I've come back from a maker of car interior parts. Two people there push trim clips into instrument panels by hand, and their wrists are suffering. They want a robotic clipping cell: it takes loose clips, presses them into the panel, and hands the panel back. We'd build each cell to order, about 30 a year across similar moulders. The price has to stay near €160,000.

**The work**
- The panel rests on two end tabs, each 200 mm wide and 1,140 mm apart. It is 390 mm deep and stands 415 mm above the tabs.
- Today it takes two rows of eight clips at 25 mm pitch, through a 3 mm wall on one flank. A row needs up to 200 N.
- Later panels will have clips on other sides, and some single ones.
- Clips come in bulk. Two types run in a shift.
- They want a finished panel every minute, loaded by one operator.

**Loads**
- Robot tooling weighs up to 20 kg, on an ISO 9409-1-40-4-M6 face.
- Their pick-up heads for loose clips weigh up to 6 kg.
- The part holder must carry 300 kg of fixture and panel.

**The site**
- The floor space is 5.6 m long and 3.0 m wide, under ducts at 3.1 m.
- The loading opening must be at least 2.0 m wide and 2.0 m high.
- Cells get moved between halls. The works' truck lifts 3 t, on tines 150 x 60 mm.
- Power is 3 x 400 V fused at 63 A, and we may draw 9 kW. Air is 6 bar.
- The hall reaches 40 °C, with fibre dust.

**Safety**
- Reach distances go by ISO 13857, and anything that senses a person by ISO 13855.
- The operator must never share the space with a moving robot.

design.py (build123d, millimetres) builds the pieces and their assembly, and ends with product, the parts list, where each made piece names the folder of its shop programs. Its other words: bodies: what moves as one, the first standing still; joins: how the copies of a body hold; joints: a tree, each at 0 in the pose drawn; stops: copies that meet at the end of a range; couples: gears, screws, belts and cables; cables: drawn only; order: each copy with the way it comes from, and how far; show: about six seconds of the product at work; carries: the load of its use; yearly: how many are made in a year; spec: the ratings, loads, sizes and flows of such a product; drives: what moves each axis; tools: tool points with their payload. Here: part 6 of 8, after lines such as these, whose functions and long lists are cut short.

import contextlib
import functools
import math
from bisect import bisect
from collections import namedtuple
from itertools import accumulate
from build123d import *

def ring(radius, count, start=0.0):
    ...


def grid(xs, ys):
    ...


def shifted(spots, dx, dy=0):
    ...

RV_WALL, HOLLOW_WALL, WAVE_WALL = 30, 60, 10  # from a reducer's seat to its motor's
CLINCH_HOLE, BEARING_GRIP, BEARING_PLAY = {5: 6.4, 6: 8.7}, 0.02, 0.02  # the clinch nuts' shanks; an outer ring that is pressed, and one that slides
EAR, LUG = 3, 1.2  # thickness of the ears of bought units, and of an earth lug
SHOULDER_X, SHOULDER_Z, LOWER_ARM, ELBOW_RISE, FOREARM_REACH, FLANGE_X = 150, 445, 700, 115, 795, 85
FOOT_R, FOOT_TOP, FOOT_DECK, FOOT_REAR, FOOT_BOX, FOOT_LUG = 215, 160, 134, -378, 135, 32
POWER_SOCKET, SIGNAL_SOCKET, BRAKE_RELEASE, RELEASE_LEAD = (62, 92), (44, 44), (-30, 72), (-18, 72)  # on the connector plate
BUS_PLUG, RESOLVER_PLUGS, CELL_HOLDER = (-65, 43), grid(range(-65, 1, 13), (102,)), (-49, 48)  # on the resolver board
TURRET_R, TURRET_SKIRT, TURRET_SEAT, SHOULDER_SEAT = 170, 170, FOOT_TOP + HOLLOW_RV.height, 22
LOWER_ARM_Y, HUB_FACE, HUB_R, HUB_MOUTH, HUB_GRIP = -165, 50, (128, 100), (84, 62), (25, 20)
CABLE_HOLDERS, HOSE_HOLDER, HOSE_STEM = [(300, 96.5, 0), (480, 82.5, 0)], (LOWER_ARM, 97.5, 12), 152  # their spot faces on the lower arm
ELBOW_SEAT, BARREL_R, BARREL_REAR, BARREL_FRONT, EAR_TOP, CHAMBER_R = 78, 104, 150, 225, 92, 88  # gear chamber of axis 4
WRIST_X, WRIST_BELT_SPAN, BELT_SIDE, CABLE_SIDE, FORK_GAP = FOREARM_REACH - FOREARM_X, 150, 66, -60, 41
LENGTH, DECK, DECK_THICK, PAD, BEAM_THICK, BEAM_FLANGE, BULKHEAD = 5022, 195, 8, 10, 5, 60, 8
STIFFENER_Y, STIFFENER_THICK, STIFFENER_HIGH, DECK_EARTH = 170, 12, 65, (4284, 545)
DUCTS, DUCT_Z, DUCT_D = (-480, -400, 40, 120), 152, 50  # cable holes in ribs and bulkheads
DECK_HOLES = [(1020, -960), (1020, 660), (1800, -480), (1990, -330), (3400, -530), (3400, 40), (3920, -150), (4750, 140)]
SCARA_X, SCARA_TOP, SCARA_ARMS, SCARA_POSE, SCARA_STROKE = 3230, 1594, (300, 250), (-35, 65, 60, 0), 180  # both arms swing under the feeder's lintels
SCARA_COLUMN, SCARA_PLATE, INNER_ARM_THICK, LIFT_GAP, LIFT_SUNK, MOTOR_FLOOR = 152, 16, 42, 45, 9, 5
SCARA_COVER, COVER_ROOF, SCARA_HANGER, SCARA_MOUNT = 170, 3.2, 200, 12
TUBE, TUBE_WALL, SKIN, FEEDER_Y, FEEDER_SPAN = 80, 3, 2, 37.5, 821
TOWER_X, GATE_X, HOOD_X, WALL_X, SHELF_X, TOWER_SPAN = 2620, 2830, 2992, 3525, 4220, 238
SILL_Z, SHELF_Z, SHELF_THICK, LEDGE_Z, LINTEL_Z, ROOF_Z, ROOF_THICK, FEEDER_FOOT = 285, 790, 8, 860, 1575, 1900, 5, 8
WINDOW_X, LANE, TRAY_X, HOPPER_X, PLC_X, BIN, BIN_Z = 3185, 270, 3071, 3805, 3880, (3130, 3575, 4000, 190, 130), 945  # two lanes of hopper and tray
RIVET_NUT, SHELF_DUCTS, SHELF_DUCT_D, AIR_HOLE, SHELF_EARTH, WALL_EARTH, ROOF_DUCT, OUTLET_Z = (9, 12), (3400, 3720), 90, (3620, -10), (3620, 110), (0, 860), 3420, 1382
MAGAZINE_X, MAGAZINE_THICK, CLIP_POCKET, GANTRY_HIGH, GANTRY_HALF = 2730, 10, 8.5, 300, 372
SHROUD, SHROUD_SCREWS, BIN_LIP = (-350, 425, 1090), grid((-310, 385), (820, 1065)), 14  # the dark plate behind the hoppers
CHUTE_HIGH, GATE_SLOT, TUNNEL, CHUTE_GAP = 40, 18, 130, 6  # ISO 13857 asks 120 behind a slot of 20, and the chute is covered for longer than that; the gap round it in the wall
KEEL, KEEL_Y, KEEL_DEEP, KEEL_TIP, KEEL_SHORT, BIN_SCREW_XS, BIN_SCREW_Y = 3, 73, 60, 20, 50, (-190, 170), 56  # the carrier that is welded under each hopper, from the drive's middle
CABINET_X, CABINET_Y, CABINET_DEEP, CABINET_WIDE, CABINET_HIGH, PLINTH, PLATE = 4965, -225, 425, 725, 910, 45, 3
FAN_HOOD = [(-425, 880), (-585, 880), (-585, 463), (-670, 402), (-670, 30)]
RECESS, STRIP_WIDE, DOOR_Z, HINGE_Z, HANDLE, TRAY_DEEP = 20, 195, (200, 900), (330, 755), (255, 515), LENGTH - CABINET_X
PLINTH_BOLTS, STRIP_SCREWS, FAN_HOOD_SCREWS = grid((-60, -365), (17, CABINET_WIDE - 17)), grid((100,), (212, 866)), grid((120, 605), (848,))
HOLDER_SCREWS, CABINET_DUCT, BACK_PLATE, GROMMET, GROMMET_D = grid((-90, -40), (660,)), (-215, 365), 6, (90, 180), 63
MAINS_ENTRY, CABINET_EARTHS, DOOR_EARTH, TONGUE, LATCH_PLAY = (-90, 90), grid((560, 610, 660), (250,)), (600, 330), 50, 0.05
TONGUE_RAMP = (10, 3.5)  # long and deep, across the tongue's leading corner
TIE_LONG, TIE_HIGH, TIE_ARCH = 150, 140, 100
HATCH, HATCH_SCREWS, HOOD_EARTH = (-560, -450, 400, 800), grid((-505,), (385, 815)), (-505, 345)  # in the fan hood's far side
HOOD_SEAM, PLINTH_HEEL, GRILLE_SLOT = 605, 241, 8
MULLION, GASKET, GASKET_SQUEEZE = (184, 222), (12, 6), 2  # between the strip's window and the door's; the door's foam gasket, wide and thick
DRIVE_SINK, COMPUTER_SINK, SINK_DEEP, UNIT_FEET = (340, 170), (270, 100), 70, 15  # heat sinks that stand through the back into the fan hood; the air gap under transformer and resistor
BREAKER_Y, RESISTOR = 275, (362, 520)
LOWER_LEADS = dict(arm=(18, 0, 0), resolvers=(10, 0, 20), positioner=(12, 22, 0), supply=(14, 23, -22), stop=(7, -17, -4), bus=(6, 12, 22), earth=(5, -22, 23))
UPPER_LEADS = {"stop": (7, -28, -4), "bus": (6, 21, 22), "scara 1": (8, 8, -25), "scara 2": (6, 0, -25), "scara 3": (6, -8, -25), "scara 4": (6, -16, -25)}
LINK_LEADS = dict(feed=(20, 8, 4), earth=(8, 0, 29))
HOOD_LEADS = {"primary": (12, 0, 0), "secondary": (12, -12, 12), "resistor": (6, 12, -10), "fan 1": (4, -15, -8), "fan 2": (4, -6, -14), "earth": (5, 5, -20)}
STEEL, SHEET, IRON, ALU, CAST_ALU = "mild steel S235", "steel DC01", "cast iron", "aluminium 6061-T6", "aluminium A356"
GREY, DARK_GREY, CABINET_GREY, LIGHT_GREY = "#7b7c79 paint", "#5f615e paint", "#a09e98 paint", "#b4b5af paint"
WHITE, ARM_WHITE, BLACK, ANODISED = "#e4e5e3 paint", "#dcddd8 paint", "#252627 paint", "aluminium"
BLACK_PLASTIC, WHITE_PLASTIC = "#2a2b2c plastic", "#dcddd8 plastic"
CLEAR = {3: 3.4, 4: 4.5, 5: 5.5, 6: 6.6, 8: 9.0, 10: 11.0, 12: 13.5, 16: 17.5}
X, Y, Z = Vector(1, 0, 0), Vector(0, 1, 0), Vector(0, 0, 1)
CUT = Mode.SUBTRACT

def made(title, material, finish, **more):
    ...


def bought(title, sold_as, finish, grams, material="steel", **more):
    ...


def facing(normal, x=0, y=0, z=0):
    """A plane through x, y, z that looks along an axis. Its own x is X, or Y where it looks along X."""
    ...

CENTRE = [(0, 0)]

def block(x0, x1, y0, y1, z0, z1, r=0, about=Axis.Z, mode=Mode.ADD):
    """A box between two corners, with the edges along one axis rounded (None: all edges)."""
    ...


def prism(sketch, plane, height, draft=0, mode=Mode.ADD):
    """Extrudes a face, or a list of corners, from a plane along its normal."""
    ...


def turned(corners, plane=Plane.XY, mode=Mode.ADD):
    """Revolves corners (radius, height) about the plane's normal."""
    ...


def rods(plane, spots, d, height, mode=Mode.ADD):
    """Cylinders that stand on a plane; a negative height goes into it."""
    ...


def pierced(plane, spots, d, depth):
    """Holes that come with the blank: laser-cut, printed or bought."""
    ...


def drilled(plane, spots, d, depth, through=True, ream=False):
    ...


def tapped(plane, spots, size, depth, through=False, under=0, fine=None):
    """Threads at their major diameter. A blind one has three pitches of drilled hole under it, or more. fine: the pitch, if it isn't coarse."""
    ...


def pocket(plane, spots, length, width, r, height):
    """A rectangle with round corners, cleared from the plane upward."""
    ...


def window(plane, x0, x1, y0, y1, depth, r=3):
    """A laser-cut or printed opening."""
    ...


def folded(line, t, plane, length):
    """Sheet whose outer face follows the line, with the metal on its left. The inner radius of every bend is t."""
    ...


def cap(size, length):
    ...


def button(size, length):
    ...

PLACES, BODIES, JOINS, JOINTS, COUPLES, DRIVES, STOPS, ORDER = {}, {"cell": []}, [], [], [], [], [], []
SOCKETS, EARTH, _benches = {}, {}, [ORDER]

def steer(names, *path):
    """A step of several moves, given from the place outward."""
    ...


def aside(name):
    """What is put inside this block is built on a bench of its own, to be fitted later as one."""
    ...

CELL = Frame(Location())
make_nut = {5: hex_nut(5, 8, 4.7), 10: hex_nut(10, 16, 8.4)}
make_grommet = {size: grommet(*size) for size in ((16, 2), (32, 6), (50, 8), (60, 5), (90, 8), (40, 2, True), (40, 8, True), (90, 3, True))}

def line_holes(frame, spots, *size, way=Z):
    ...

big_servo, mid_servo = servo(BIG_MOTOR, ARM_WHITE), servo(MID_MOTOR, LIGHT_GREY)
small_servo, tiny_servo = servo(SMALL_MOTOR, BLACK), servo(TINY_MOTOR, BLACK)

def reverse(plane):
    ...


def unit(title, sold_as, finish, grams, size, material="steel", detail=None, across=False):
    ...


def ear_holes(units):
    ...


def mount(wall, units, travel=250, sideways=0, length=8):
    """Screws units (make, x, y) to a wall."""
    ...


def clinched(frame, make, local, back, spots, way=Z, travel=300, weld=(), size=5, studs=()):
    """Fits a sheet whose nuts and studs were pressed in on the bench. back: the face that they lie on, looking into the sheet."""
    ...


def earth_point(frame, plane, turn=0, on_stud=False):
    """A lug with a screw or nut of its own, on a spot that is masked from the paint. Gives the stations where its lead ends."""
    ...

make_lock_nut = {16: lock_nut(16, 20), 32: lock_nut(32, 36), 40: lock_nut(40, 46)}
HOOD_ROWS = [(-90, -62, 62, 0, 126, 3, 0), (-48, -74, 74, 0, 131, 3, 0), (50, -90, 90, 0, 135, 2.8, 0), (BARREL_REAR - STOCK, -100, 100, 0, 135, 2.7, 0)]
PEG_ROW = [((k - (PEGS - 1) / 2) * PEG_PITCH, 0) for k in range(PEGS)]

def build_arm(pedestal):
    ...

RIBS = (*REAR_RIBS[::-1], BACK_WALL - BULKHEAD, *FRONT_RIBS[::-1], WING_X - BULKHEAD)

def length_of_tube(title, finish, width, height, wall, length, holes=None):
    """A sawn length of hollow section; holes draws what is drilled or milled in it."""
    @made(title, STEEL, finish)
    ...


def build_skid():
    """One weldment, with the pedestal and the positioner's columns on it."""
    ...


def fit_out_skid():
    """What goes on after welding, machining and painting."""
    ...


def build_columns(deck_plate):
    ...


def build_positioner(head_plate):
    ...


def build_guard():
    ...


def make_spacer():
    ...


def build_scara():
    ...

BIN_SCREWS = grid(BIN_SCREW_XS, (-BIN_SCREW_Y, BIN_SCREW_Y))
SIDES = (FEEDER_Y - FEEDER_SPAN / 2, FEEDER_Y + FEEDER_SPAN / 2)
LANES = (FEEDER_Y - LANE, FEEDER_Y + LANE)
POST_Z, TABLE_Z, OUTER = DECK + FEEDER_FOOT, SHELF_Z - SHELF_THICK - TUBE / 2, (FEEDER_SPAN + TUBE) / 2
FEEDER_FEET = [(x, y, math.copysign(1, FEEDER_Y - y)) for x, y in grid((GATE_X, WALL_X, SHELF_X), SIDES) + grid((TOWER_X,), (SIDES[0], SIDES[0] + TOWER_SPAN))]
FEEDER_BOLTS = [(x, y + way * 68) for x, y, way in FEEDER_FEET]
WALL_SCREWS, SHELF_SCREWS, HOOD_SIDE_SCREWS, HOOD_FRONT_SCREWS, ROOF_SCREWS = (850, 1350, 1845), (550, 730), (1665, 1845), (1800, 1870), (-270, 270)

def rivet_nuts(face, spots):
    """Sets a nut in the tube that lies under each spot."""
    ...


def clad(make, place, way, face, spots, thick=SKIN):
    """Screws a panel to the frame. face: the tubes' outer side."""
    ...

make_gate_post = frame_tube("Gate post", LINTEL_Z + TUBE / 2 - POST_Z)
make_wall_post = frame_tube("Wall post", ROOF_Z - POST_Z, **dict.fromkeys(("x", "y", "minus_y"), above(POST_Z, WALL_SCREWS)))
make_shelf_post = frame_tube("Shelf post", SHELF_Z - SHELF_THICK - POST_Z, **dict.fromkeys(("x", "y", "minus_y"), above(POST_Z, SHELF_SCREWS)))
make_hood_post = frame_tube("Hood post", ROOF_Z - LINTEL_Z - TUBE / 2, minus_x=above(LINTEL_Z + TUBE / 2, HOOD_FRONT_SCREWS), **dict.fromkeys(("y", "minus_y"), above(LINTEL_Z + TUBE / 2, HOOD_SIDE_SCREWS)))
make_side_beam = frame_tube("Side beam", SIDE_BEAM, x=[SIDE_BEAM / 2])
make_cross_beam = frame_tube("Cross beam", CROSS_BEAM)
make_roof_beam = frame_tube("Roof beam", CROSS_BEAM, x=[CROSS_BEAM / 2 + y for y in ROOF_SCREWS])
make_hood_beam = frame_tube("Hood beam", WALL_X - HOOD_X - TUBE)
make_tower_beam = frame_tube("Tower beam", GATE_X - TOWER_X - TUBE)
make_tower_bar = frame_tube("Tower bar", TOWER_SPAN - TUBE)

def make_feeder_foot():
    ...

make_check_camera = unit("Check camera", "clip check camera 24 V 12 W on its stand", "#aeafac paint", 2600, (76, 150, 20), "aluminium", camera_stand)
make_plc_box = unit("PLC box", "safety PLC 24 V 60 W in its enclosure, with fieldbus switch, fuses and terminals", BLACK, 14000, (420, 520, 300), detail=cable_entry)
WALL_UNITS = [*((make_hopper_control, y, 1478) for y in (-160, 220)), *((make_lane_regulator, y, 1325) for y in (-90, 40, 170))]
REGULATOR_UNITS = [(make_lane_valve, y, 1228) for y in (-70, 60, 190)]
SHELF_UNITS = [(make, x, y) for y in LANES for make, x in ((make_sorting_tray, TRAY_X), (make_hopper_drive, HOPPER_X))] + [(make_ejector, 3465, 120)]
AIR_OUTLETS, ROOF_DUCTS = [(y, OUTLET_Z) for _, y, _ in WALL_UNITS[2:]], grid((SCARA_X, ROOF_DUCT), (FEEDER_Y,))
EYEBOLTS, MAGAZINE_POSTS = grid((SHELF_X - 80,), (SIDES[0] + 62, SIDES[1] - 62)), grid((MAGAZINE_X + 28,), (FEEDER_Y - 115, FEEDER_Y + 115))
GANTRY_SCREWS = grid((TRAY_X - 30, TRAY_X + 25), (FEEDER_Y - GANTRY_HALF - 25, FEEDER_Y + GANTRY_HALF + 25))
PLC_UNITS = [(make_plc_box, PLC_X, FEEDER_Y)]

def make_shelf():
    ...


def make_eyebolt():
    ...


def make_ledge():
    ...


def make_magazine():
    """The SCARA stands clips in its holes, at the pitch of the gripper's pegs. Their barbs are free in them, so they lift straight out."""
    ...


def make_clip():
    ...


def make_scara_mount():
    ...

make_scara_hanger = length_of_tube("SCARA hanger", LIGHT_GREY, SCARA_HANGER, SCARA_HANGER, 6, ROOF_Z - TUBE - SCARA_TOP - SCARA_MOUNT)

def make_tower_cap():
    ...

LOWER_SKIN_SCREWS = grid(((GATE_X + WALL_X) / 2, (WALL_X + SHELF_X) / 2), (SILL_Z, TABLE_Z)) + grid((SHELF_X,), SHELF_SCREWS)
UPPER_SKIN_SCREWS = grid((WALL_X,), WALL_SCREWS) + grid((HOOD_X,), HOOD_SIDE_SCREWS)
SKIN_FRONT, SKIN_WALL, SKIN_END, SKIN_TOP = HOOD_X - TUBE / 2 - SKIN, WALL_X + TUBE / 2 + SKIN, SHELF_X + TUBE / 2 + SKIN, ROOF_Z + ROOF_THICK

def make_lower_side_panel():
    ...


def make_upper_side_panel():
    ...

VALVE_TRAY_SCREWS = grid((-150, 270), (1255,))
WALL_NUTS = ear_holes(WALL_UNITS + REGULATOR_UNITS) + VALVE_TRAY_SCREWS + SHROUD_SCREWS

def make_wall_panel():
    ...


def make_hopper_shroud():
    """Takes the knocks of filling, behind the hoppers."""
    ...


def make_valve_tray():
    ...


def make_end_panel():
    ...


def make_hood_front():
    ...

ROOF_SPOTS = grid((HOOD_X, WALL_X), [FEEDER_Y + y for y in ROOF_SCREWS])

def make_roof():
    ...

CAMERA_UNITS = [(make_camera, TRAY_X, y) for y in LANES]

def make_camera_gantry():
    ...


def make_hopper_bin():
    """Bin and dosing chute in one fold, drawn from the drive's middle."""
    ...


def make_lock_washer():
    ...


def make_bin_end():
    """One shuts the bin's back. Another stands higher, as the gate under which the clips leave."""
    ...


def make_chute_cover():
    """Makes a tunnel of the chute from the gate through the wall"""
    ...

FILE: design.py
@made("Bin keel", "stainless steel 304", "#3a3b3a paint")
def make_bin_keel():
    """A channel that straddles the drive. Its legs carry the chute's overhang back to the four screws"""
    tip, wall, end = (x - HOPPER_X for x in (BIN[0] + KEEL_SHORT, WALL_X, BIN[2]))
    half, (front, rear) = KEEL_Y + KEEL, BIN_SCREW_XS
    with BuildPart() as keel:
        folded([(half, -KEEL_DEEP), (half, 0), (-half, 0), (-half, -KEEL_DEEP)], KEEL, Plane.YZ.offset(tip), end - tip)
        for x, deepest in ((tip, wall), (end, front + 80)):
            prism([(x, -KEEL_TIP), (x, -KEEL_DEEP), (deepest, -KEEL_DEEP)], Plane.XZ.offset(-half), 2 * half, mode=CUT)
        for x0, x1 in ((tip + 20, wall - 20), (front + 50, rear - 50)):  # it is welded to the bin's floor round these windows too
            window(Plane.XY, x0, x1, -BIN_SCREW_Y, BIN_SCREW_Y, KEEL, 15)
        pierced(Plane.XY, BIN_SCREWS, CLEAR[6], KEEL)
    return keel.part

def build_feeder():
    with aside("feeder frame"):
        posts = {}
        for x, y, way in FEEDER_FEET:
            foot = CELL.put(make_feeder_foot, Pos(x, y, DECK) * Rot(0, 0, 90 - 90 * way))
            posts[x, y] = CELL.put({WALL_X: make_wall_post, SHELF_X: make_shelf_post}.get(x, make_gate_post), Pos(x, y, POST_Z), weld=[foot])
        along = lambda x, y, z: Plane((x + TUBE / 2, y, z), x_dir=Y * math.copysign(1, y - FEEDER_Y), z_dir=X)
        across = lambda x, z: Plane((x, SIDES[0] + TUBE / 2, z), x_dir=Z, z_dir=Y)
        side_beams = lambda x0, x1, z: [CELL.put(make_side_beam, along(x0, y, z), Y * math.copysign(1, y - FEEDER_Y), weld=[posts[x0, y], posts[x1, y]]) for y in SIDES]
        for z in (SILL_Z, TABLE_Z):
            table = side_beams(GATE_X, WALL_X, z) + side_beams(WALL_X, SHELF_X, z)
            table += [CELL.put(make_cross_beam, across(x, z), Z, 1300, weld=[posts[x, y] for y in SIDES]) for x in (WALL_X, SHELF_X)]
        CELL.put(make_shelf, Pos(0, 0, SHELF_Z - SHELF_THICK), Z, 1200, weld=table[:4])
        beam = CELL.put(make_cross_beam, across(GATE_X, LEDGE_Z - TUBE / 2), Z, 900, weld=[posts[GATE_X, y] for y in SIDES])
        CELL.put(make_ledge, Pos(0, 0, LEDGE_Z), Z, 900, weld=[beam])
        tower = [posts[TOWER_X, y] for y in (SIDES[0], SIDES[0] + TOWER_SPAN)]
        for z in (LEDGE_Z + 10, LINTEL_Z):
            CELL.put(make_tower_beam, along(TOWER_X, SIDES[0], z), -Y, weld=[tower[0], posts[GATE_X, SIDES[0]]])
            CELL.put(make_tower_bar, across(TOWER_X, z), -X, weld=tower)
        top = CELL.on(Pos(TOWER_X, SIDES[0] + TOWER_SPAN / 2, LINTEL_Z + TUBE / 2))
        top.put(make_tower_cap, weld=tower)
        hood = [CELL.put(make_hood_post, Pos(HOOD_X, y, LINTEL_Z + TUBE / 2), weld=[lintel]) for y, lintel in zip(SIDES, side_beams(GATE_X, WALL_X, LINTEL_Z))]
        eaves = [CELL.put(make_hood_beam, along(HOOD_X, y, ROOF_Z - TUBE / 2), weld=[post, posts[WALL_X, y]]) for y, post in zip(SIDES, hood)]
        joists = [CELL.put(make_cross_beam, across(SCARA_X + dx, ROOF_Z - TUBE / 2), weld=eaves) for dx in (-TUBE, TUBE)]
        hanger = CELL.put(make_scara_hanger, Pos(SCARA_X, FEEDER_Y, SCARA_TOP + SCARA_MOUNT), -Z, 300, weld=joists)
        CELL.put(make_scara_mount, Pos(SCARA_X, FEEDER_Y, SCARA_TOP), -Z, 300, weld=[hanger])
        CELL.put(make_roof_beam, across(HOOD_X, ROOF_Z - TUBE / 2), weld=hood)
        CELL.put(make_roof_beam, across(WALL_X, ROOF_Z - TUBE / 2), weld=[posts[WALL_X, y] for y in SIDES])

    with aside("feeder"):
        CELL.fit("feeder frame")
        scara = build_scara()
        wall = CELL.on(facing(X, SKIN_WALL - SKIN))
        rivet_nuts(facing(X, SKIN_WALL - SKIN), grid(SIDES, WALL_SCREWS))
        with aside("wall panel"):
            clinched(wall, make_wall_panel, Plane.XY, Plane.XY, WALL_NUTS, studs=[WALL_EARTH])
            EARTH["wall"] = earth_point(CELL, facing(-X, SKIN_WALL - SKIN, *WALL_EARTH), 180, on_stud=True)
            line_holes(wall, AIR_OUTLETS, 16, SKIN, way=-Z)
            wall.put(make_hopper_shroud, Pos(0, 0, SKIN), travel=30)
            wall.screw(button(5, 8), Plane.XY.offset(2 * SKIN), SHROUD_SCREWS)
        wall.fit("wall panel", Z, 800)
        wall.screw(button(6, 12), Plane.XY.offset(SKIN), grid(SIDES, WALL_SCREWS))
        line_holes(shelf := CELL.on(Pos(0, 0, SHELF_Z - SHELF_THICK)), grid(SHELF_DUCTS, (FEEDER_Y,)), SHELF_DUCT_D, SHELF_THICK)
        line_holes(shelf, [AIR_HOLE], DUCT_D, SHELF_THICK)
        EARTH["feeder"] = earth_point(shelf, facing(-Z, *SHELF_EARTH), -90)
        mount(CELL.on(Pos(0, 0, SHELF_Z)), SHELF_UNITS, 160, sideways=130)
        under = CELL.on(Plane((0, 2 * FEEDER_Y, SHELF_Z - SHELF_THICK), x_dir=X, z_dir=-Z))
        steer(under.lay(make_plc_box, Pos(*PLC_UNITS[0][1:])), -100 * Z, 800 * X)
        under.screw(cap(5, 8), Plane.XY.offset(EAR), ear_holes(PLC_UNITS))
        for spot in EYEBOLTS:
            CELL.put(make_eyebolt, Pos(*spot, SHELF_Z), travel=40)
            shelf.on(facing(-Z, *spot)).put(make_nut[10], travel=15)
        mount(top.on(Pos(0, 0, 8)), [(make_check_camera, 0, 0)])
        for spot in MAGAZINE_POSTS:
            CELL.put(make_spacer, Pos(*spot, LEDGE_Z + 8), travel=80)
        magazine = CELL.on(Pos(MAGAZINE_X, FEEDER_Y, LEDGE_Z + 8 + LIFT_GAP))
        bar = magazine.put(make_magazine, travel=60)
        CELL.screw(cap(5, 60), Plane.XY.offset(LEDGE_Z + 8 + LIFT_GAP + MAGAZINE_THICK), MAGAZINE_POSTS)
        for y, _ in PEG_ROW:
            magazine.put(make_clip, Pos(0, y, MAGAZINE_THICK), Z, 40, rests=[bar])
        clad(make_end_panel, end := facing(X, SKIN_END - SKIN), X, end, grid(SIDES, SHELF_SCREWS))
        clad(make_hood_front, facing(X, SKIN_FRONT), Y, facing(-X, SKIN_FRONT + SKIN), [(y, -z) for y, z in grid(SIDES, HOOD_FRONT_SCREWS)])
        for make, spots in ((make_lower_side_panel, LOWER_SKIN_SCREWS), (make_upper_side_panel, UPPER_SKIN_SCREWS)):
            clad(make, near := facing(-Y, y=FEEDER_Y - OUTER), -Y, near, spots)
            clad(make, far := facing(-Y, y=FEEDER_Y + OUTER + SKIN), Y, reverse(far.offset(SKIN)), [(x, -z) for x, z in spots])
        for y in LANES:
            lane = CELL.on(Pos(HOPPER_X, y, BIN_Z))
            with aside(name := f"hopper {y}"):
                trough = lane.put(make_hopper_bin)
                lane.put(make_bin_end, facing(X, BIN[2] - HOPPER_X - 6), weld=[trough])
                gate = lane.put(make_bin_end, facing(X, BIN[1] - HOPPER_X + 4, z=GATE_SLOT), weld=[trough])
                lane.put(make_chute_cover, Pos(BIN[1] - HOPPER_X + 4, 0, CHUTE_HIGH - SKIN), travel=150, weld=[trough, gate])
                lane.put(make_bin_keel, way=-Z, travel=80, weld=[trough])
            lane.fit(name, X, 900)
            lane.fit([lane.lay(make_lock_washer, Pos(*spot, SKIN)) for spot in BIN_SCREWS], Z, 150)
            lane.screw(cap(6, 16), Plane.XY.offset(SKIN + 1.8), BIN_SCREWS)
        face = wall.on(Pos(0, 0, SKIN))
        face.put(make_valve_tray, travel=60)
        face.screw(cap(5, 8), Plane.XY.offset(SKIN), VALVE_TRAY_SCREWS)
        for make, x, y in REGULATOR_UNITS:
            face.put(make, Pos(x, y, SKIN), Y, 800)
            face.screw(cap(5, 12), Plane.XY.offset(SKIN + EAR), shifted(make.ears, x, y))
        mount(face, WALL_UNITS)
        clad(make_roof, top := Plane.XY.offset(ROOF_Z), Z, top, ROOF_SPOTS, ROOF_THICK)
        line_holes(CELL.on(top), ROOF_DUCTS, 60, ROOF_THICK)
        clinched(roof := CELL.on(Pos(0, 0, SKIN_TOP)), make_camera_gantry, Plane.XY, Plane.XY.offset(GANTRY_HIGH), ear_holes(CAMERA_UNITS))
        roof.screw(button(5, 8), Plane.XY.offset(4), GANTRY_SCREWS)
        mount(roof.on(Pos(0, 0, GANTRY_HIGH + 4)), CAMERA_UNITS, length=12)
    CELL.fit("feeder", Z, 500)
    CELL.screw(button(8, 20), Plane.XY.offset(POST_Z), FEEDER_BOLTS)
    return scara


# ================================================================ controller cabinets
def terminals(w, h, d):
    for k in range(-3, 4):
        block(k * w / 4 - 9, k * w / 4 + 9, 0.55 * h, 0.8 * h, d, d + 12)


def fins(w, h, d):
    for k in range(-4, 5):
        block(k * w / 5.5 - 4, k * w / 5.5 + 4, -0.8 * h, 0.3 * h, d - 8, d, mode=CUT)
    terminals(w, h, d)


def cooled(sink):
    """Terminals in front, and behind a heat sink whose fins stand upright in the fan hood. The unit's flange seals the window round it."""
    def detail(w, h, d):
        terminals(w, h, d)
        (wide, high), base = sink, -BACK_PLATE - 4
        block(-wide / 2, wide / 2, -high / 2, high / 2, base, 0, 3)
        with Locations(*grid(range(15 - wide // 2, wide // 2, 20), (0,))):
            Box(4, high, BACK_PLATE + SINK_DEEP, align=(Align.CENTER, Align.CENTER, Align.MAX))
    return detail


def on_feet(w, h, d):
    """Air passes between the unit and its wall."""
    block(12 - w, w - 12, -h, h, EAR, UNIT_FEET, mode=CUT)


def impeller(w, h, d):
    turned([(0.35 * w, 0), (0.93 * w, 0), (0.93 * w, d - 5), (0.35 * w, d - 5)], mode=CUT)
    for spot in ring(0.64 * w, 8, 22.5):
        rods(Plane.XY.offset(d - 5), [spot], 0.44 * w, 5, CUT)


make_drive_unit = unit("Drive unit", "servo drive unit 400 V, seven axes, 20 A peak each, with brake outputs and a push-through heat sink", "#8b8d8f paint", 13000, (400, 220, 210), "aluminium", cooled(DRIVE_SINK))
make_computer = unit("Main computer", "robot computer 24 V 120 W with axis computer, battery-backed revolution counters and a push-through heat sink", "#46484a paint", 7000, (330, 190, 190), "aluminium", cooled(COMPUTER_SINK))
make_supply = unit("Power supply", "power supply 400 V to 24 V 40 A 960 W", ANODISED, 1900, (110, 130, 125), "aluminium", fins)
make_contactor = unit("Contactor unit", "two-channel safety board with motor and brake contactors 400 V 32 A and fuses", "#d8c22a plastic", 3200, (230, 150, 120), "PC-ABS V0", fins)
make_transformer = unit("Transformer", "three-phase transformer 400 V 6 kVA with mains filter", BLACK, 48000, (340, 260, 190), detail=on_feet)
make_breaker = unit("Breaker", "circuit breaker 400 V 16 A, three poles, curve D", "#d9dad6 plastic", 380, (54, 90, 70), "PA6 V0", across=True)
make_resistor = unit("Brake resistor", "brake resistor 47 ohm 500 W", ANODISED, 1300, (260, 60, 40 + UNIT_FEET), "aluminium", on_feet, across=True)
make_fan = unit("Fan", "fan 24 V 12 W", BLACK_PLASTIC, 420, (140, 140, 50), "PBT-GF30", impeller)
make_safety_module = unit("Safety module", "two-channel safe position and speed monitor 24 V 15 W", "#d8c22a plastic", 700, (180, 50, 80), "PC-ABS V0", across=True)
make_station_contactor = unit("Station contactor", "pair of safety contactors 400 V 12 A with 24 V coils and mirror contacts", "#46484a plastic", 750, (70, 50, 95), "PA6 V0", across=True)
make_earth_bar = unit("Earth bar", "PE terminal bar, six ways for 16 mm2", "brass", 380, (150, 20, 16), "brass", across=True)
INSIDE_UNITS = [(make_drive_unit, 440, 690), (make_computer, 490, 390), (make_supply, 120, 700), (make_breaker, BREAKER_Y, 280), (make_safety_module, 430, 532), (make_earth_bar, 430, 245), (make_contactor, 170, 420)]
STATION_UNITS = [(make_station_contactor, 620, 532)]  # in the lower cabinet, in the positioner's motor line
BEHIND_UNITS = [(make_transformer, 362, 185)]
RESISTOR_UNITS = [(make_resistor, *RESISTOR)]  # on the fan hood, in the air that is about to leave it
FANS = [(make_fan, 200, 660), (make_fan, 540, 660)]


def hinge_spots(z):
    return grid((-34,), (z - 15, z + 15))


SIDE_NUTS = [spot for z in HINGE_Z for spot in hinge_spots(z)]


def cabinet_side(nuts, entry=None):
    with BuildPart() as side:
        block(-CABINET_DEEP, 0, 0, CABINET_HIGH, 0, SKIN)
        pierced(Plane.XY.offset(SKIN), nuts, CLINCH_HOLE[5], SKIN)
        if entry:
            pierced(Plane.XY.offset(SKIN), [entry], 40.2, SKIN)
    return side.part


@made("Cabinet near side", SHEET, CABINET_GREY)
def make_cabinet_near_side():
    return cabinet_side(HOLDER_SCREWS)


@made("Cabinet far side", SHEET, CABINET_GREY)
def make_cabinet_far_side():
    return cabinet_side(SIDE_NUTS, MAINS_ENTRY)


def cabinet_level(bolt_hole):
    top = Plane.XY.offset(PLATE)
    with BuildPart() as plate:
        block(-CABINET_DEEP, 0, SKIN, CABINET_WIDE - SKIN, 0, PLATE)
        pierced(top, [CABINET_DUCT], 90, PLATE)
        pierced(top, PLINTH_BOLTS, bolt_hole, PLATE)
    return plate.part


@made("Cabinet floor", SHEET, CABINET_GREY)
def make_cabinet_floor():
    return cabinet_level(CLEAR[6])


@made("Cabinet top", SHEET, CABINET_GREY)
def make_cabinet_top():
    return cabinet_level(CLINCH_HOLE[6])


@made("Cabinet back", STEEL, CABINET_GREY)
def make_cabinet_back():
    """Carries the units. The heat sinks of drive unit and computer stand through it, in the air that the fans draw up behind it."""
    face = Plane.XY.offset(BACK_PLATE)
    with BuildPart() as back:
        block(SKIN, CABINET_WIDE - SKIN, PLATE, CABINET_HIGH - PLATE, 0, BACK_PLATE)
        pierced(face, FAN_HOOD_SCREWS, 6, BACK_PLATE)
        pierced(face, [GROMMET], GROMMET_D, BACK_PLATE)
        for (_, y, z), (wide, high) in zip(INSIDE_UNITS, (DRIVE_SINK, COMPUTER_SINK)):
            window(face, y - wide / 2 - 2, y + wide / 2 + 2, z - high / 2 - 2, z + high / 2 + 2, BACK_PLATE)
        tapped(face, ear_holes(INSIDE_UNITS + STATION_UNITS + BEHIND_UNITS) + CABINET_EARTHS, 5, BACK_PLATE, through=True)
    return back.part


@bought("Mains gland", "cable gland M40 x 1.5 with strain relief, for 19 to 28", "nickel", 150, "brass", threads=[{"male": True, "d": 40, "pitch": 1.5, "from": [0, 0, 0], "to": [0, 0, -10]}])
def make_mains_gland():
    with BuildPart() as gland:
        turned([(12.5, -10), (20, -10), (20, 0), (24, 0), (24, 6), (22, 6), (22, 32, 6), (12.5, 32)])
    return gland.part


def cable_seal(title, d, thick, leads):
    """Fills a hole in a plate that lies from z = 0 up, and closes round each lead."""
    @bought(title, f"split cable entry seal IP54 for a {d} hole in {thick} mm plate, for {len(leads)} cables", "black rubber", round(d * d * (thick + 4) / 1100), "rubber EPDM")
    def make_seal():
        r = d / 2
        with BuildPart() as seal:
            turned([(0, -2), (r + 1.5, -2), (r + 1.5, 0), (r, 0), (r, thick), (r + 1.5, thick), (r + 1.5, thick + 2), (0, thick + 2)])
            for size, x, y in leads:
                pierced(Plane.XY.offset(thick + 2), [(x, y)], size, thick + 4)
        return seal.part
    return make_seal


make_floor_seal = cable_seal("Floor seal", 90, PLATE, [*LOWER_LEADS.values(), *UPPER_LEADS.values()])
make_stack_seal = cable_seal("Stack seal", 90, PLATE, [*LINK_LEADS.values(), *UPPER_LEADS.values()])
make_back_seal = cable_seal("Back seal", GROMMET_D, BACK_PLATE, list(HOOD_LEADS.values()))


@made("Tie bar", SHEET, CABINET_GREY)
def make_tie_bar():
    """Bridges the floor's seal between the two rows of cables, which are tied to its faces to relieve their terminals"""
    x, y = CABINET_DUCT[0], CABINET_DUCT[1] - 14
    with BuildPart() as bar:
        ends = x - TIE_LONG / 2, x + TIE_LONG / 2
        folded([(ends[0], y + 32), (ends[0], y), (ends[1], y), (ends[1], y + 32)], SKIN, Plane.XY.offset(PLATE), TIE_HIGH - PLATE)
        window(facing(-Y, x, y), -TIE_ARCH / 2, TIE_ARCH / 2, -10, 50, SKIN, 8)
        for u, z in grid((-50, -25, 0, 25, 50), (85, 115)):
            window(facing(-Y, x, y), u - 7, u + 7, z, z + 8, SKIN)
    return bar.part


@made("Cabinet front", SHEET, CABINET_GREY)
def make_cabinet_front():
    face = Plane.XY.offset(SKIN)
    with BuildPart() as front:
        block(SKIN, CABINET_WIDE - SKIN, PLATE, CABINET_HIGH - PLATE, 0, SKIN)
        for y0, y1 in ((30, MULLION[0]), (MULLION[1], CABINET_WIDE - 25)):
            window(face, y0, y1, DOOR_Z[0] + 25, DOOR_Z[1] - 45, SKIN, 10)
        pierced(face, STRIP_SCREWS, CLINCH_HOLE[5], SKIN)
    return front.part


@made("Cable tray", SHEET, "#8f9193 paint")
def make_cable_tray():
    y0, y1 = SKIN, CABINET_WIDE - SKIN
    with BuildPart() as tray:
        folded([(-RECESS, y0), (TRAY_DEEP - 30, y0), (TRAY_DEEP, y0 + 30), (TRAY_DEEP, y1 - 30), (TRAY_DEEP - 30, y1), (-RECESS, y1)], SKIN, Plane.XY.offset(25), 140)
    return tray.part


def fan_hood_side():
    prism([FAN_HOOD[0], *((x, z, 4) for x, z in FAN_HOOD[1:]), (-CABINET_DEEP, FAN_HOOD[-1][1])], Plane.XY, SKIN)


@made("Fan hood near side", SHEET, CABINET_GREY)
def make_fan_hood_near_side():
    with BuildPart() as side:
        fan_hood_side()
        block(-CABINET_DEEP, FAN_HOOD[-1][0], HOOD_SEAM - 1, CABINET_HIGH, 0, SKIN, mode=CUT)
    return side.part


@made("Fan cover side", SHEET, CABINET_GREY)
def make_fan_cover_side():
    """The hood's near side above its seam."""
    with BuildPart() as side:
        fan_hood_side()
        block(-CABINET_DEEP, FAN_HOOD[-1][0], 0, HOOD_SEAM + 1, 0, SKIN, mode=CUT)
    return side.part


@made("Hood grille", SHEET, CABINET_GREY)
def make_hood_grille():
    """Lets air into the hood's foot, and keeps fingers from transformer and brake resistor"""
    x0, x1 = FAN_HOOD[-1][0] + SKIN, -CABINET_DEEP
    with BuildPart() as grille:
        block(x0, x1, SKIN, CABINET_WIDE - SKIN, 0, SKIN)
        for x, y in grid(range(x0 + 14, x1 - 20, 2 * GRILLE_SLOT), range(45, CABINET_WIDE - 200, 215)):
            window(Plane.XY.offset(SKIN), x, x + GRILLE_SLOT, y, y + 205, SKIN)
    return grille.part


@made("Fan hood far side", SHEET, CABINET_GREY)
def make_fan_hood_far_side():
    with BuildPart() as side:
        fan_hood_side()
        window(Plane.XY.offset(SKIN), *HATCH, SKIN, 10)
        pierced(Plane.XY.offset(SKIN), HATCH_SCREWS, CLINCH_HOLE[5], SKIN)
        pierced(Plane.XY.offset(SKIN), [HOOD_EARTH], 5, SKIN)
    return side.part


@made("Hatch", SHEET, CABINET_GREY)
def make_hatch():
    """Fans and brake resistor are changed through it."""
    x0, x1, z0, z1 = HATCH
    with BuildPart() as lid:
        block(x0 - 12, x1 + 12, z0 - 28, z1 + 28, 0, SKIN, 8)
        pierced(Plane.XY.offset(SKIN), HATCH_SCREWS, CLEAR[5], SKIN)
    return lid.part


FAN_WALL = facing(X, FAN_HOOD[1][0] + SKIN)


@made("Fan hood back", SHEET, CABINET_GREY)
def make_fan_hood_back():
    """Air comes in through the grille in its foot, and leaves through the slots behind the fans."""
    with BuildPart() as back:
        folded([(-CABINET_DEEP, 832), *FAN_HOOD], SKIN, Plane.XZ.offset(SKIN - CABINET_WIDE), CABINET_WIDE - 2 * SKIN)
        for _, y, z in FANS:
            for slot in range(z - 60, z + 60, 14):
                window(FAN_WALL, y - 60, y + 60, slot, slot + 8, SKIN)
        pierced(FAN_WALL, ear_holes(FANS + RESISTOR_UNITS), CLINCH_HOLE[5], SKIN)
        pierced(facing(X, -CABINET_DEEP), FAN_HOOD_SCREWS, CLINCH_HOLE[5], SKIN)
    return back.part


def plinth_holes():
    """Two fork slots, and the stacking bolts."""
    pocket(Plane((-15, 0, 0), x_dir=Z, z_dir=X), grid((140, 520), (0,)), 100, 24, 6, 30)
    drilled(facing(Y, y=PLINTH / 2), [(0, -x - 668) for x, _ in PLINTH_BOLTS[::2]], CLEAR[6], PLINTH)


make_plinth_side = length_of_tube("Plinth side", BLACK, 30, PLINTH, 3, 666, plinth_holes)
make_plinth_front = length_of_tube("Plinth front", BLACK, 30, PLINTH, 3, CABINET_WIDE - 64, lambda: pocket(Plane((-15, 0, 0), x_dir=Z, z_dir=X), [(330, 0)], 200, 24, 6, 30))
make_plinth_heel = length_of_tube("Plinth heel", BLACK, 30, 30, 3, PLINTH_HEEL)


@bought("Control strip", "controller panel IP54 with mode switch, motors-on and emergency stop buttons, and a gasket in its back", BLACK_PLASTIC, 2400, "PC-ABS V0")
def make_control_strip():
    face = Plane.XY.offset(RECESS + 4)
    with BuildPart() as strip:
        block(4, STRIP_WIDE, DOOR_Z[0], DOOR_Z[1] - 20, 0, RECESS + 4, 4)
        rods(face, grid((80, 140), (620, 670)), 26, 10)
        pierced(face, STRIP_SCREWS, CLEAR[5], RECESS + 4)
        tapped(face, shifted(make_main_switch.ears, 150, 745), 5, 8)
    return strip.part


def rotary(w, h, d):
    rods(Plane.XY.offset(d), CENTRE, 1.8 * w, 12)
    block(-7, 7, -h, h, d, d + 34, 3)


make_main_switch = unit("Main switch", "lockable main switch 400 V 63 A, three poles", "#d01f27 plastic", 160, (68, 68, 10), "PA6 V0", rotary)


def spindle_bore(w, h, d):
    pierced(Plane.XY.offset(d), CENTRE, 14.06, d)


LATCH = "swing handle with lock, spindle and tongue"
make_door_handle = unit("Door handle", LATCH, BLACK_PLASTIC, 90, (34, 180, 14), "PA6-GF30", spindle_bore)
DOOR_FACE, HINGE_PIN, DOOR_EDGES = 6, (12, CABINET_WIDE + 6), (STRIP_WIDE + 4, CABINET_WIDE - SKIN - 1.5)
DOOR_RIM = GASKET[1] - GASKET_SQUEEZE - RECESS
TONGUE_Z = -DOOR_FACE - RECESS - SKIN - LATCH_PLAY


@bought("Door lever", LATCH, BLACK_PLASTIC, 70, "zinc")
def make_door_lever():
    with BuildPart() as lever:
        block(-10, 10, -81, 54, 14.05, 30, 5)
        rods(Plane.XY.offset(TONGUE_Z), CENTRE, 14, 15 - TONGUE_Z)
        block(-4, 4, -4, 4, TONGUE_Z - 2.5, TONGUE_Z)
        tapped(facing(-Z, z=TONGUE_Z - 2.5), CENTRE, 5, 10)
    return lever.part


@bought("Latch tongue", LATCH, "zinc steel", 26)
def make_latch_tongue():
    """Rides up behind the mullion on its ramp, which draws the door on to its gasket; the flat holds it there."""
    (long, deep), corner = TONGUE_RAMP, Plane((-TONGUE, 10, 0), x_dir=X - Y, z_dir=-X - Y)
    with BuildPart() as tongue:
        block(-TONGUE, 10, -10, 10, -3, 0, 6)
        prism([(0, 0), (long, 0), (0, -deep)], corner.offset(-long), 2 * long, mode=CUT)
        block(-4.02, 4.02, -4.02, 4.02, -3, 0, mode=CUT)
    return tongue.part


def leaf_spots(z):
    return grid((CABINET_WIDE - 28,), (z - 9, z + 9))


DOOR_NUTS = shifted(make_door_handle.ears, *HANDLE) + [spot for z in HINGE_Z for spot in leaf_spots(z)]


@made("Cabinet door", SHEET, "#dfe1e5 paint")
def make_cabinet_door():
    (y0, y1), face = DOOR_EDGES, facing(X, DOOR_FACE)
    with BuildPart() as door:
        folded([(DOOR_RIM, y0), (DOOR_FACE, y0), (DOOR_FACE, y1), (DOOR_RIM, y1)], SKIN, Plane.XY.offset(DOOR_Z[0]), DOOR_Z[1] - DOOR_Z[0])
        pierced(face, DOOR_NUTS, CLINCH_HOLE[5], SKIN)
        pierced(face, [HANDLE], 16, SKIN)
        pierced(face, [DOOR_EARTH], 5, SKIN)
    return door.part


@made("Door cap", SHEET, "#dfe1e5 paint")
def make_door_cap():
    """Closes the door's top or foot, and carries its rim round to the gasket."""
    y0, y1, x = DOOR_EDGES[0] + SKIN, DOOR_EDGES[1] - SKIN, DOOR_FACE - SKIN
    with BuildPart() as strip:
        prism([(DOOR_RIM, y0), (x, y0, 2.5), (x, y1, 2.5), (DOOR_RIM, y1)], Plane.XY, SKIN)
    return strip.part


@bought("Door gasket", f"self-adhesive closed-cell gasket frame {GASKET[0]} x {GASKET[1]}", "black rubber", 30, "EPDM foam")
def make_door_gasket():
    """The door's rim presses it by a third, all round the window"""
    (wide, thick), y0, y1, z0, z1 = GASKET, STRIP_WIDE + 0.5, CABINET_WIDE - SKIN - 0.1, DOOR_Z[0] - 5, DOOR_Z[1] + 5
    with BuildPart() as gasket:
        block(y0, y1, z0, z1, 0, thick, 2)
        window(Plane.XY.offset(thick), y0 + wide, y1 - wide, z0 + wide, z1 - wide, thick)
    return gasket.part


HINGE = "corner hinge for cabinet doors, 180 degrees"


@bought("Hinge frame leaf", HINGE, DARK_GREY, 70, "zinc")
def make_hinge_frame_leaf():
    """Drawn from its pin."""
    with BuildPart() as leaf:
        for z0, z1 in ((-30, -17.1), (17.1, 30)):
            rods(Plane.XY.offset(z0), CENTRE, 12, z1 - z0)
            block(-10, 3, -6, 14, z0, z1)
        rods(Plane.XY.offset(-30), CENTRE, 5, 60)
        block(-6, 3, 8, 14, -30, 30)
        block(-56, -9.5, -6, -3, -30, 30)
        pierced(facing(-Y, -HINGE_PIN[0], -6), hinge_spots(0), CLEAR[5], 3)
    return leaf.part


@bought("Hinge door leaf", HINGE, DARK_GREY, 40, "zinc")
def make_hinge_door_leaf():
    with BuildPart() as leaf:
        rods(Plane.XY.offset(-17), CENTRE, 12, 34)
        block(-6, -3, -42, 0, -17, 17)
        rods(Plane.XY.offset(-17), CENTRE, 5.06, 34, CUT)
        pierced(facing(X, -3, -HINGE_PIN[1]), leaf_spots(0), CLEAR[5], 3)
    return leaf.part


@made("Pendant holder", SHEET, BLACK)
def make_pendant_holder():
    """Y is up and Z points away from the cabinet."""
    with BuildPart() as holder_:
        folded([(610, 66), (580, 66), (580, 0), (690, 0)], SKIN, Plane.YZ.offset(-110), 120)
        pierced(Plane.XY.offset(SKIN), HOLDER_SCREWS, CLEAR[5], SKIN)
        window(facing(-Y, y=580), -70, -30, 18, 48, SKIN)
    return holder_.part

@bought("Pendant", "teach pendant 24 V with joystick, enabling switch and emergency stop", "#3b3c3d plastic", 1000, "PC-ABS")
def make_pendant():
    with BuildPart() as pendant:
        prism([(-72, 0, 15), (72, 0, 15), (80, 170), (105, 205, 25), (85, 290, 45), (-85, 290, 45), (-105, 205, 25), (-80, 170)], Plane.XY, 56)
        block(-55, 55, 70, 165, 53, 56, 4, mode=CUT)
        turned([(0, 56), (38, 56), (34, 64), (12, 66), (10, 86), (0, 88)], Plane.XY.shift_origin((0, 232, 0)))
        turned([(0, 0), (11, 0), (11, 22), (18, 22), (18, 34, 6), (0, 34)], facing(-X, -92, 222, 30))  # the stop button on its shoulder
    return pendant.part


def build_cabinets():
    frames = []
    for k, level in enumerate(("lower", "upper")):
        box = CELL.on(Pos(CABINET_X, CABINET_Y, DECK + PLINTH + k * (PLINTH + CABINET_HIGH)))
        flank = lambda y: facing(-Y, y=y)
        with aside(level + " plinth"):
            bars = [box.put(make_plinth_side, Plane((-668, y, -PLINTH / 2), x_dir=Y, z_dir=X)) for _, y in PLINTH_BOLTS[:2]]
            box.put(make_plinth_front, Plane((-17, 32, -PLINTH / 2), x_dir=-X, z_dir=Y), weld=bars)
            for bar, (_, y) in zip(bars, PLINTH_BOLTS):
                for z, way in ((15, Z), (-PLINTH - 15, -Z))[:k + 1]:  # the heels fill the gaps to the fan hoods
                    box.put(make_plinth_heel, Plane((-668, y, z), x_dir=Y, z_dir=X), way, 60, weld=[bar])
        with aside(level + " fan hood"):
            hood = clinched(box, make_fan_hood_back, Plane.XY, facing(X), [(*s, -CABINET_DEEP - SKIN) for s in FAN_HOOD_SCREWS] + [(*s, FAN_HOOD[1][0]) for s in ear_holes(FANS + RESISTOR_UNITS)])
            grille = box.put(make_hood_grille, Pos(0, 0, FAN_HOOD[-1][1]), -Z, 60, weld=[hood])
            box.put(make_fan_hood_near_side, flank(SKIN), -Y, weld=[hood, grille])
            box.put(make_fan_cover_side, flank(SKIN), -Y, weld=[hood])
            clinched(box, make_fan_hood_far_side, flank(CABINET_WIDE), reverse(flank(CABINET_WIDE - SKIN)), hatch := [(x, -z) for x, z in HATCH_SCREWS], Y, weld=[hood, grille], studs=[(HOOD_EARTH[0], -HOOD_EARTH[1])])
            EARTH[level + " hood"] = earth_point(box, flank(CABINET_WIDE - SKIN).shift_origin((HOOD_EARTH[0], CABINET_WIDE - SKIN, HOOD_EARTH[1])), -90, on_stud=True)
            mount(box.on(FAN_WALL), FANS + RESISTOR_UNITS)
            box.put(make_hatch, flank(CABINET_WIDE + SKIN), Y, 60)
            box.screw(button(5, 8), facing(Y, y=CABINET_WIDE + SKIN), hatch)
        with aside(level + " cabinet"):
            floor = box.put(make_cabinet_floor)
            box.put(make_tie_bar, weld=[floor])
            back, front, top = facing(X, -CABINET_DEEP), facing(X, -RECESS - SKIN), Plane.XY.offset(CABINET_HIGH - PLATE)
            shell = [box.put(make_cabinet_back, back, weld=[floor]), clinched(box, make_cabinet_front, front, front, STRIP_SCREWS, weld=[floor])]
            shell += [floor, lid := clinched(box, make_cabinet_top, top, top, PLINTH_BOLTS, weld=shell, size=6)]
            sides = [clinched(box, make_cabinet_near_side, flank(SKIN), flank(SKIN), HOLDER_SCREWS, -Y, weld=shell),
                     clinched(box, make_cabinet_far_side, flank(CABINET_WIDE), reverse(flank(CABINET_WIDE - SKIN)), [(x, -z) for x, z in SIDE_NUTS], Y, weld=shell)]
            box.put(make_cable_tray, way=X, weld=sides)
            box.on(back).put(make_back_seal, Pos(*GROMMET), -Z, 20, press=shell[:1])
            box.put(make_stack_seal if k else make_floor_seal, Pos(*CABINET_DUCT), -Z, 20, press=[floor])
            box.on(top).put(make_grommet[90, PLATE, True] if k else make_stack_seal, Pos(*CABINET_DUCT), travel=20, press=[lid])
            entry = box.on(facing(Y, MAINS_ENTRY[0], CABINET_WIDE - SKIN, MAINS_ENTRY[1]))  # in the far side, where the works' cable comes in straight
            if k:
                line_holes(entry, CENTRE, 40, SKIN, True)
            else:
                entry.put(make_mains_gland, Pos(0, 0, SKIN), travel=30)
                steer(entry.lay(make_lock_nut[40]), -80 * Y, 250 * Z, 250 * X)
            mount(box.on(Plane(back.origin, x_dir=-Y, z_dir=-X)), [(make, -y, z) for make, y, z in BEHIND_UNITS], 300)
            box.fit(level + " fan hood", -X)
            box.screw(cap(5, 12), back.offset(BACK_PLATE), FAN_HOOD_SCREWS)
        box.fit(level + " plinth")
        box.fit(level + " cabinet")
        box.screw(cap(6, 55), Plane.XY.offset(PLATE), PLINTH_BOLTS)
        plate, (*units, (make, y, z)) = box.on(back.offset(BACK_PLATE)), INSIDE_UNITS
        steer(plate.lay(make, Pos(y, z)), 20 * X, 200 * Y, 600 * X)  # in by the door's window, and along behind the mullion
        plate.screw(cap(5, 8), facing(Z, y, z, EAR), make.ears)
        mount(plate, units + STATION_UNITS * (1 - k), 600)
        if k:  # screws shut the holes that only the lower cabinet needs
            plate.screw(button(5, 8), Plane.XY, ear_holes(STATION_UNITS) + CABINET_EARTHS[2:])
            box.screw(button(5, 8), facing(-Y), HOLDER_SCREWS)
            box.screw(button(6, 12), Plane.XY.offset(CABINET_HIGH), PLINTH_BOLTS)
        EARTH[level] = [earth_point(box, facing(X, BACK_PLATE - CABINET_DEEP, *spot), -90) for spot in CABINET_EARTHS[:3 - k]]
        door = box.on(body=box.hinge(name := level + " door", facing(Z, *HINGE_PIN, HINGE_Z[0]), 0, (0, 180), after={level + " latch": 90}).body)
        swing, handle = JOINTS[-1], door.on(facing(X, DOOR_FACE, *HANDLE))
        lever = handle.hinge(level + " latch", Plane.XY)
        with aside(name):
            leaf = clinched(door, make_cabinet_door, Plane.XY, facing(X, DOOR_FACE - SKIN), DOOR_NUTS, X, studs=[DOOR_EARTH])
            for z, way in ((DOOR_Z[0], -Z), (DOOR_Z[1] - SKIN, Z)):
                door.put(make_door_cap, Pos(0, 0, z), way, 30, weld=[leaf])
            EARTH[name] = earth_point(door, facing(-X, DOOR_FACE - SKIN, *DOOR_EARTH), 90, on_stud=True)
            handle.fit(lock_parts := [handle.lay(make_door_handle), lever.lay(make_door_lever)], Z, 60)
            handle.screw(cap(5, 8), Plane.XY.offset(EAR), make_door_handle.ears)
        JOINTS[-1]["holds_by"] = lock_parts  # the lever is locked in its escutcheon
        front = box.on(facing(X, -RECESS))
        gasket = front.put(make_door_gasket, travel=60, glue=shell[1:2])
        box.fit(name, X)
        steer(tongue := lever.lay(make_latch_tongue, Pos(0, 0, TONGUE_Z)), -10 * X, -130 * Y, 100 * X)
        steer(lever.lay(button(5, 8), facing(-Z, z=TONGUE_Z - 3)), -12 * X, -130 * Y, 100 * X)  # both go on while the door stands open
        for z in HINGE_Z:
            box.fit(pair := [box.lay(make_hinge_frame_leaf, Pos(*HINGE_PIN, z)), door.lay(make_hinge_door_leaf, Pos(*HINGE_PIN, z))], X + Y, 60)
            box.screw(button(5, 8), facing(Y, y=CABINET_WIDE + 3), [(x, -h) for x, h in hinge_spots(z)])
            door.screw(button(5, 8), facing(X, DOOR_FACE + 3), leaf_spots(z))
        swing["holds_by"] = [tongue, shell[1]]
        front.put(make_control_strip, travel=100)
        front.screw(cap(5, 30), Plane.XY.offset(RECESS + 4), STRIP_SCREWS)
        mount(front.on(Pos(0, 0, RECESS + 4)), [(make_main_switch, 150, 745)])
        STOPS.extend([dict(joint=name, at=0, between=[leaf, gasket]), dict(joint=name, at=180, between=pair)])
        frames.append(box)
    EARTH["skid"] = earth_point(CELL, facing(Z, *DECK_EARTH, DECK), -90)
    side = frames[0].on(facing(-Y))
    hook = side.put(make_pendant_holder)
    side.screw(button(5, 8), Plane.XY.offset(SKIN), HOLDER_SCREWS)
    side.put(make_pendant, Pos(-50, 580 + SKIN, 5.5), Y, 100, rests=[hook])
    return frames


# ================================================================ the whole cell
FRONT_DECK, PEDESTAL = build_skid()
HEAD_PLATE = build_columns(FRONT_DECK)
fit_out_skid()
FIXTURE, WORK = build_positioner(HEAD_PLATE)
ARM = build_arm(PEDESTAL)
SCARA = build_feeder()
LOWER_BOX, UPPER_BOX = build_cabinets()
build_guard()

# ================================================================ cables and hoses
CABLES, RUBBER, RED_LEAD, GREY_LEAD, EARTH_LEAD, BLUE_TUBE = [], "black rubber", "#a3262b rubber", "#8b8c8a rubber", "#9ab52a rubber", "#3b62b0 plastic"
BUS_LEAD, STOP_LEAD = "#3f8a4c rubber", "#c9b227 rubber"
PLC_UNDER, PLC_HOLE, CABINET_HOLE = SHELF_Z - SHELF_THICK - make_plc_box.size[2], DECK_HOLES[-2], DECK_HOLES[-1]


def cable(d, finish, *legs):
    """Each leg is a frame and its stations (x, y, z, heading) in that frame."""
    CABLES.append(dict(d=d, finish=finish, through=[[frame.body, frame.at(*s[:3]), frame.way(s[3].normalized())] for frame, *stations in legs for s in stations]))


def run(frame, reach, *corners):
    """A leg of straights from corner to corner. Each bend starts so far before its corner, or as far as the straights allow."""
    points = [Vector(c) for c in corners]
    sides = [b - a for a, b in zip(points, points[1:])]
    room = [side.length * (0.98 if k in (0, len(sides) - 1) else 0.49) for k, side in enumerate(sides)]
    stations = [(*points[0], sides[0])]
    for k, (before, after) in enumerate(zip(sides, sides[1:])):
        cut = min(reach, *room[k:k + 2])
        stations += [(*(points[k + 1] - before.normalized() * cut), before), (*(points[k + 1] + after.normalized() * cut), after)]
    return frame, *stations, (*points[-1], sides[-1])


def backward(leg):
    frame, *stations = leg
    return frame, *((*s[:3], -s[3]) for s in stations[::-1])


def into(joint):
    return SOCKETS[joint], (0, 0, 0, Z)


def duct(first, last, y, rise=0):
    """Forward through the holes in these ribs."""
    return CELL, *((x + BULKHEAD / 2, y, DUCT_Z + rise, -X) for x in RIBS[first:last + 1])


def terminal(make, k=None, dy=0):
    """On a unit in a cabinet: one of the seven terminals of its row, or a spot on its plain face."""
    (_, y, z), (wide, high, deep) = next(u for u in INSIDE_UNITS + STATION_UNITS if u[0] is make), make.size
    face = BACK_PLATE - CABINET_DEEP + deep
    return Vector(face, y + dy, z) if k is None else Vector(face + 12, y + k * wide / 8, z + high / 3)


def bridge(box, d, finish, a, b, x):
    """A lead from one unit's face to another's, by way of the plane x."""
    cable(d, finish, run(box, 5 * d, a, (x, a.Y, a.Z), (x, b.Y, b.Z), b))


def in_duct(d, dx, dy):
    return d, CABINET_DUCT[0] + dx, CABINET_DUCT[1] + dy


def through_back(name, way=-1):
    """The stations on either side of the seal in a cabinet's back, outward or inward."""
    _, dy, dz = HOOD_LEADS[name]
    return [(BACK_PLATE / 2 - CABINET_DEEP + way * x, GROMMET[0] + dy, GROMMET[1] + dz, way * X) for x in (-6, 6)]


def out_of_cabinet(box, start, x, d, dx, dy):
    """From a terminal out to the plane x, down past the units and through the floor."""
    u, v = CABINET_DUCT[0] + dx, CABINET_DUCT[1] + dy
    return run(box, 5 * d, start, (x, start.Y, start.Z), (x, v, 300), (u, v, TIE_HIGH + 10), (u, v, -PLINTH))


def down_cabinet(dx, dy):
    """From the upper cabinet through the lower one."""
    x, y = CABINET_DUCT[0] + dx, CABINET_DUCT[1] + dy
    return run(LOWER_BOX, 40, (x, y, CABINET_HIGH), (x, y, 850), (x + 70, y, 780), (x + 70, y, 290), (x, y, TIE_HIGH + 10), (x, y, -PLINTH))


def under_cabinet(dx, dy, y, rise):
    """Down through the deck, and round toward a hole in the last rib."""
    return CELL, (CABINET_HOLE[0] + dx, CABINET_HOLE[1] + dy, DECK - DECK_THICK, -Z), (CABINET_HOLE[0] + dx - 85, (CABINET_HOLE[1] + dy + y) / 2, DUCT_Z + rise - 55, -X)


def to_plc(d, dx, dy, side, rise):
    """From under the cabinets, along the skid and up into the PLC box."""
    (x, y), (u, v), z = CABINET_HOLE, PLC_HOLE, DUCT_Z + rise
    return run(CELL, 5 * d, (x + dx, y + dy, DECK), (x + dx, y + dy, z - 50), (x + dx, DUCTS[1] + side, z), (RIBS[0] - 150, DUCTS[1] + side, z), (u + dx, v + dy, z - 50), (u + dx, v + dy, PLC_UNDER))


def from_plc(dx, dy):
    """From the underside of the PLC box down through the deck."""
    return CELL, (SHELF_DUCTS[1] + dx, FEEDER_Y + dy, PLC_UNDER, -Z), (3600, 40 + dy, 370, -X), (3400 + dx, 40 + dy, DECK + 15, -Z)


def up_waist(dx, dy):
    """From the back of the foot's power socket up through the hollow reducer's centre tube."""
    return (ARM.foot, (FOOT_REAR + 12, -POWER_SOCKET[0], POWER_SOCKET[1], X), (-120, dy - 10, 50, X), (dx, dy, FOOT_DECK, Z)), (ARM.turret, (dx, dy, TURRET_SEAT + HOLLOW_WALL + 10, Z))


def up_lower_arm(dy):
    """A loop hangs beside the turret, and pays out round the hub as axis 2 leans forward; then through both cable holders."""
    return (ARM.turret, (-15, -70 + dy, 375, -Y), (-10, -190 + dy, 280, -2 * Y - Z), (-5, -265 + dy, 295, Z - Y), (-5, -275 + dy, 355, Y + 2 * Z)), (ARM.lower, (-175, LOWER_ARM_Y + dy, 110, Z), *((-y - 32, LOWER_ARM_Y + dy, x, Z) for x, y, _ in CABLE_HOLDERS))


def into_hood(dy, heading=X):
    return (ARM.lower, (-150, -95 + dy, 640, Z + Y)), (ARM.elbow, (-200, dy - 20, 30, Z), (HOOD_ROWS[0][0], dy, ELBOW_RISE, heading))


def down_forearm(dy):
    return (ARM.elbow, (BARREL_REAR, dy, ELBOW_RISE, X)), (ARM.roll, (20, dy, 0, X), (220, dy - 20, 0, X))


def over_scara(joint):
    """From an output of the upper drive unit, up behind the SCARA."""
    d, dx, dy = UPPER_LEADS[joint]
    return (out_of_cabinet(UPPER_BOX, terminal(make_drive_unit, dx // 8 - 1), -130, d, dx, dy), down_cabinet(dx, dy), under_cabinet(dx, dy, DUCTS[2] + dx, 8), duct(0, 1, DUCTS[2] + dx + 4, 8),
            (CELL, (3500, 40 + dx / 2, 140, -X), (3400 + dx, 52, DECK + 40, Z), (3400 + dx, FEEDER_Y, SHELF_Z + 20, Z), (3420 + dx, FEEDER_Y, 1190, Z)))


# the six-axis arm: power and resolver lines to the foot, then the harness
lead = LOWER_LEADS["arm"]
cable(lead[0], RUBBER, out_of_cabinet(LOWER_BOX, terminal(make_drive_unit, 0), -100, *lead), under_cabinet(*lead[1:], DUCTS[3] - 10, 0), duct(0, 2, DUCTS[3] - 10), duct(3, 4, DUCTS[0] - 10),
      (CELL, (1890, -492, 135, -X), (1795, -495, DECK + 30, Z), (1805, -495, 640, Z)), (ARM.foot, (FOOT_REAR - 20, -POWER_SOCKET[0], POWER_SOCKET[1], X)))
lead = LOWER_LEADS["resolvers"]
cable(lead[0], GREY_LEAD, out_of_cabinet(LOWER_BOX, terminal(make_computer, 0), -160, *lead), under_cabinet(*lead[1:], DUCTS[3] + 10, 10), duct(0, 2, DUCTS[3] + 10, 10), duct(3, 4, DUCTS[0] + 10, 10),
      (CELL, (1865, -464, 145, -X), (1805, -462, DECK + 10, Z), (1789, -462, 620, Z)), (ARM.foot, (FOOT_REAR - 14, -SIGNAL_SOCKET[0], SIGNAL_SOCKET[1], X)))
cable(5, GREY_LEAD, (ARM.foot, (FOOT_REAR + 12, -SIGNAL_SOCKET[0], SIGNAL_SOCKET[1], X), (FOOT_REAR + 50, -24, 44, Y)), (SOCKETS["board"], (BUS_PLUG[0] + 3.75, BUS_PLUG[1], 6, -Z)))
for k, (x, y) in enumerate(RESOLVER_PLUGS):  # the resolvers' pairs leave the motors' hybrid cables behind the socket
    cable(3, GREY_LEAD, (ARM.foot, (FOOT_REAR + 12, -POWER_SOCKET[0], 102, X), (FOOT_REAR + 44 + 3 * k, -30, y, Y)), (SOCKETS["board"], (x + 3.75, y, 6, -Z)))
cable(3, RED_LEAD, (ARM.foot, (FOOT_REAR - 3, -RELEASE_LEAD[0], RELEASE_LEAD[1], X), (FOOT_REAR + 13, 0, 74, -Y), (FOOT_REAR + 13, 14 - POWER_SOCKET[0], 86, -Y)))
cable(10, RUBBER, *up_waist(-14, 8), (ARM.turret, (-22, 8, 590, Z), (-65, 4, 645, -X)), into("axis 1"))
cable(10, RUBBER, *up_waist(2, 16), (ARM.turret, (10, 100, 380, Y), (70, 300, SHOULDER_Z, Y), (112, 350, SHOULDER_Z, X)), into("axis 2"))
cable(14, RED_LEAD, *up_waist(12, -8), *up_lower_arm(-8), (ARM.lower, (-75, -222, 570, X + Z - Y), (60, -228, 585, X), (125, -120, 560, Y)), (ARM.elbow, (110, 120, -90, Y), (50, 235, -30, Z - X)), into("axis 3"))
cable(7, RUBBER, *up_waist(-2, -16), *up_lower_arm(3), *into_hood(9, X + 2 * Z), (ARM.elbow, (HOOD_ROWS[0][0] + 12, 4, 160, Z)), into("axis 4"))
cable(6, RUBBER, *up_waist(-10, -8), *up_lower_arm(10), *into_hood(0), *down_forearm(5), (ARM.roll, (305, -40, 0, X)), into("axis 5"))
cable(5, RUBBER, *up_waist(-2, 0), *up_lower_arm(6), *into_hood(-8), *down_forearm(-5), (ARM.roll, (325, -42, -12, X - Y), (370, -64.5, -12, X), (WRIST_X - 25, -64.5, 0, X)),
      (ARM.tilt, (0, -42, 0, Y), (-18, -23.5, 0, -X), (-61, -22.8, 0, -X)), into("axis 6"))
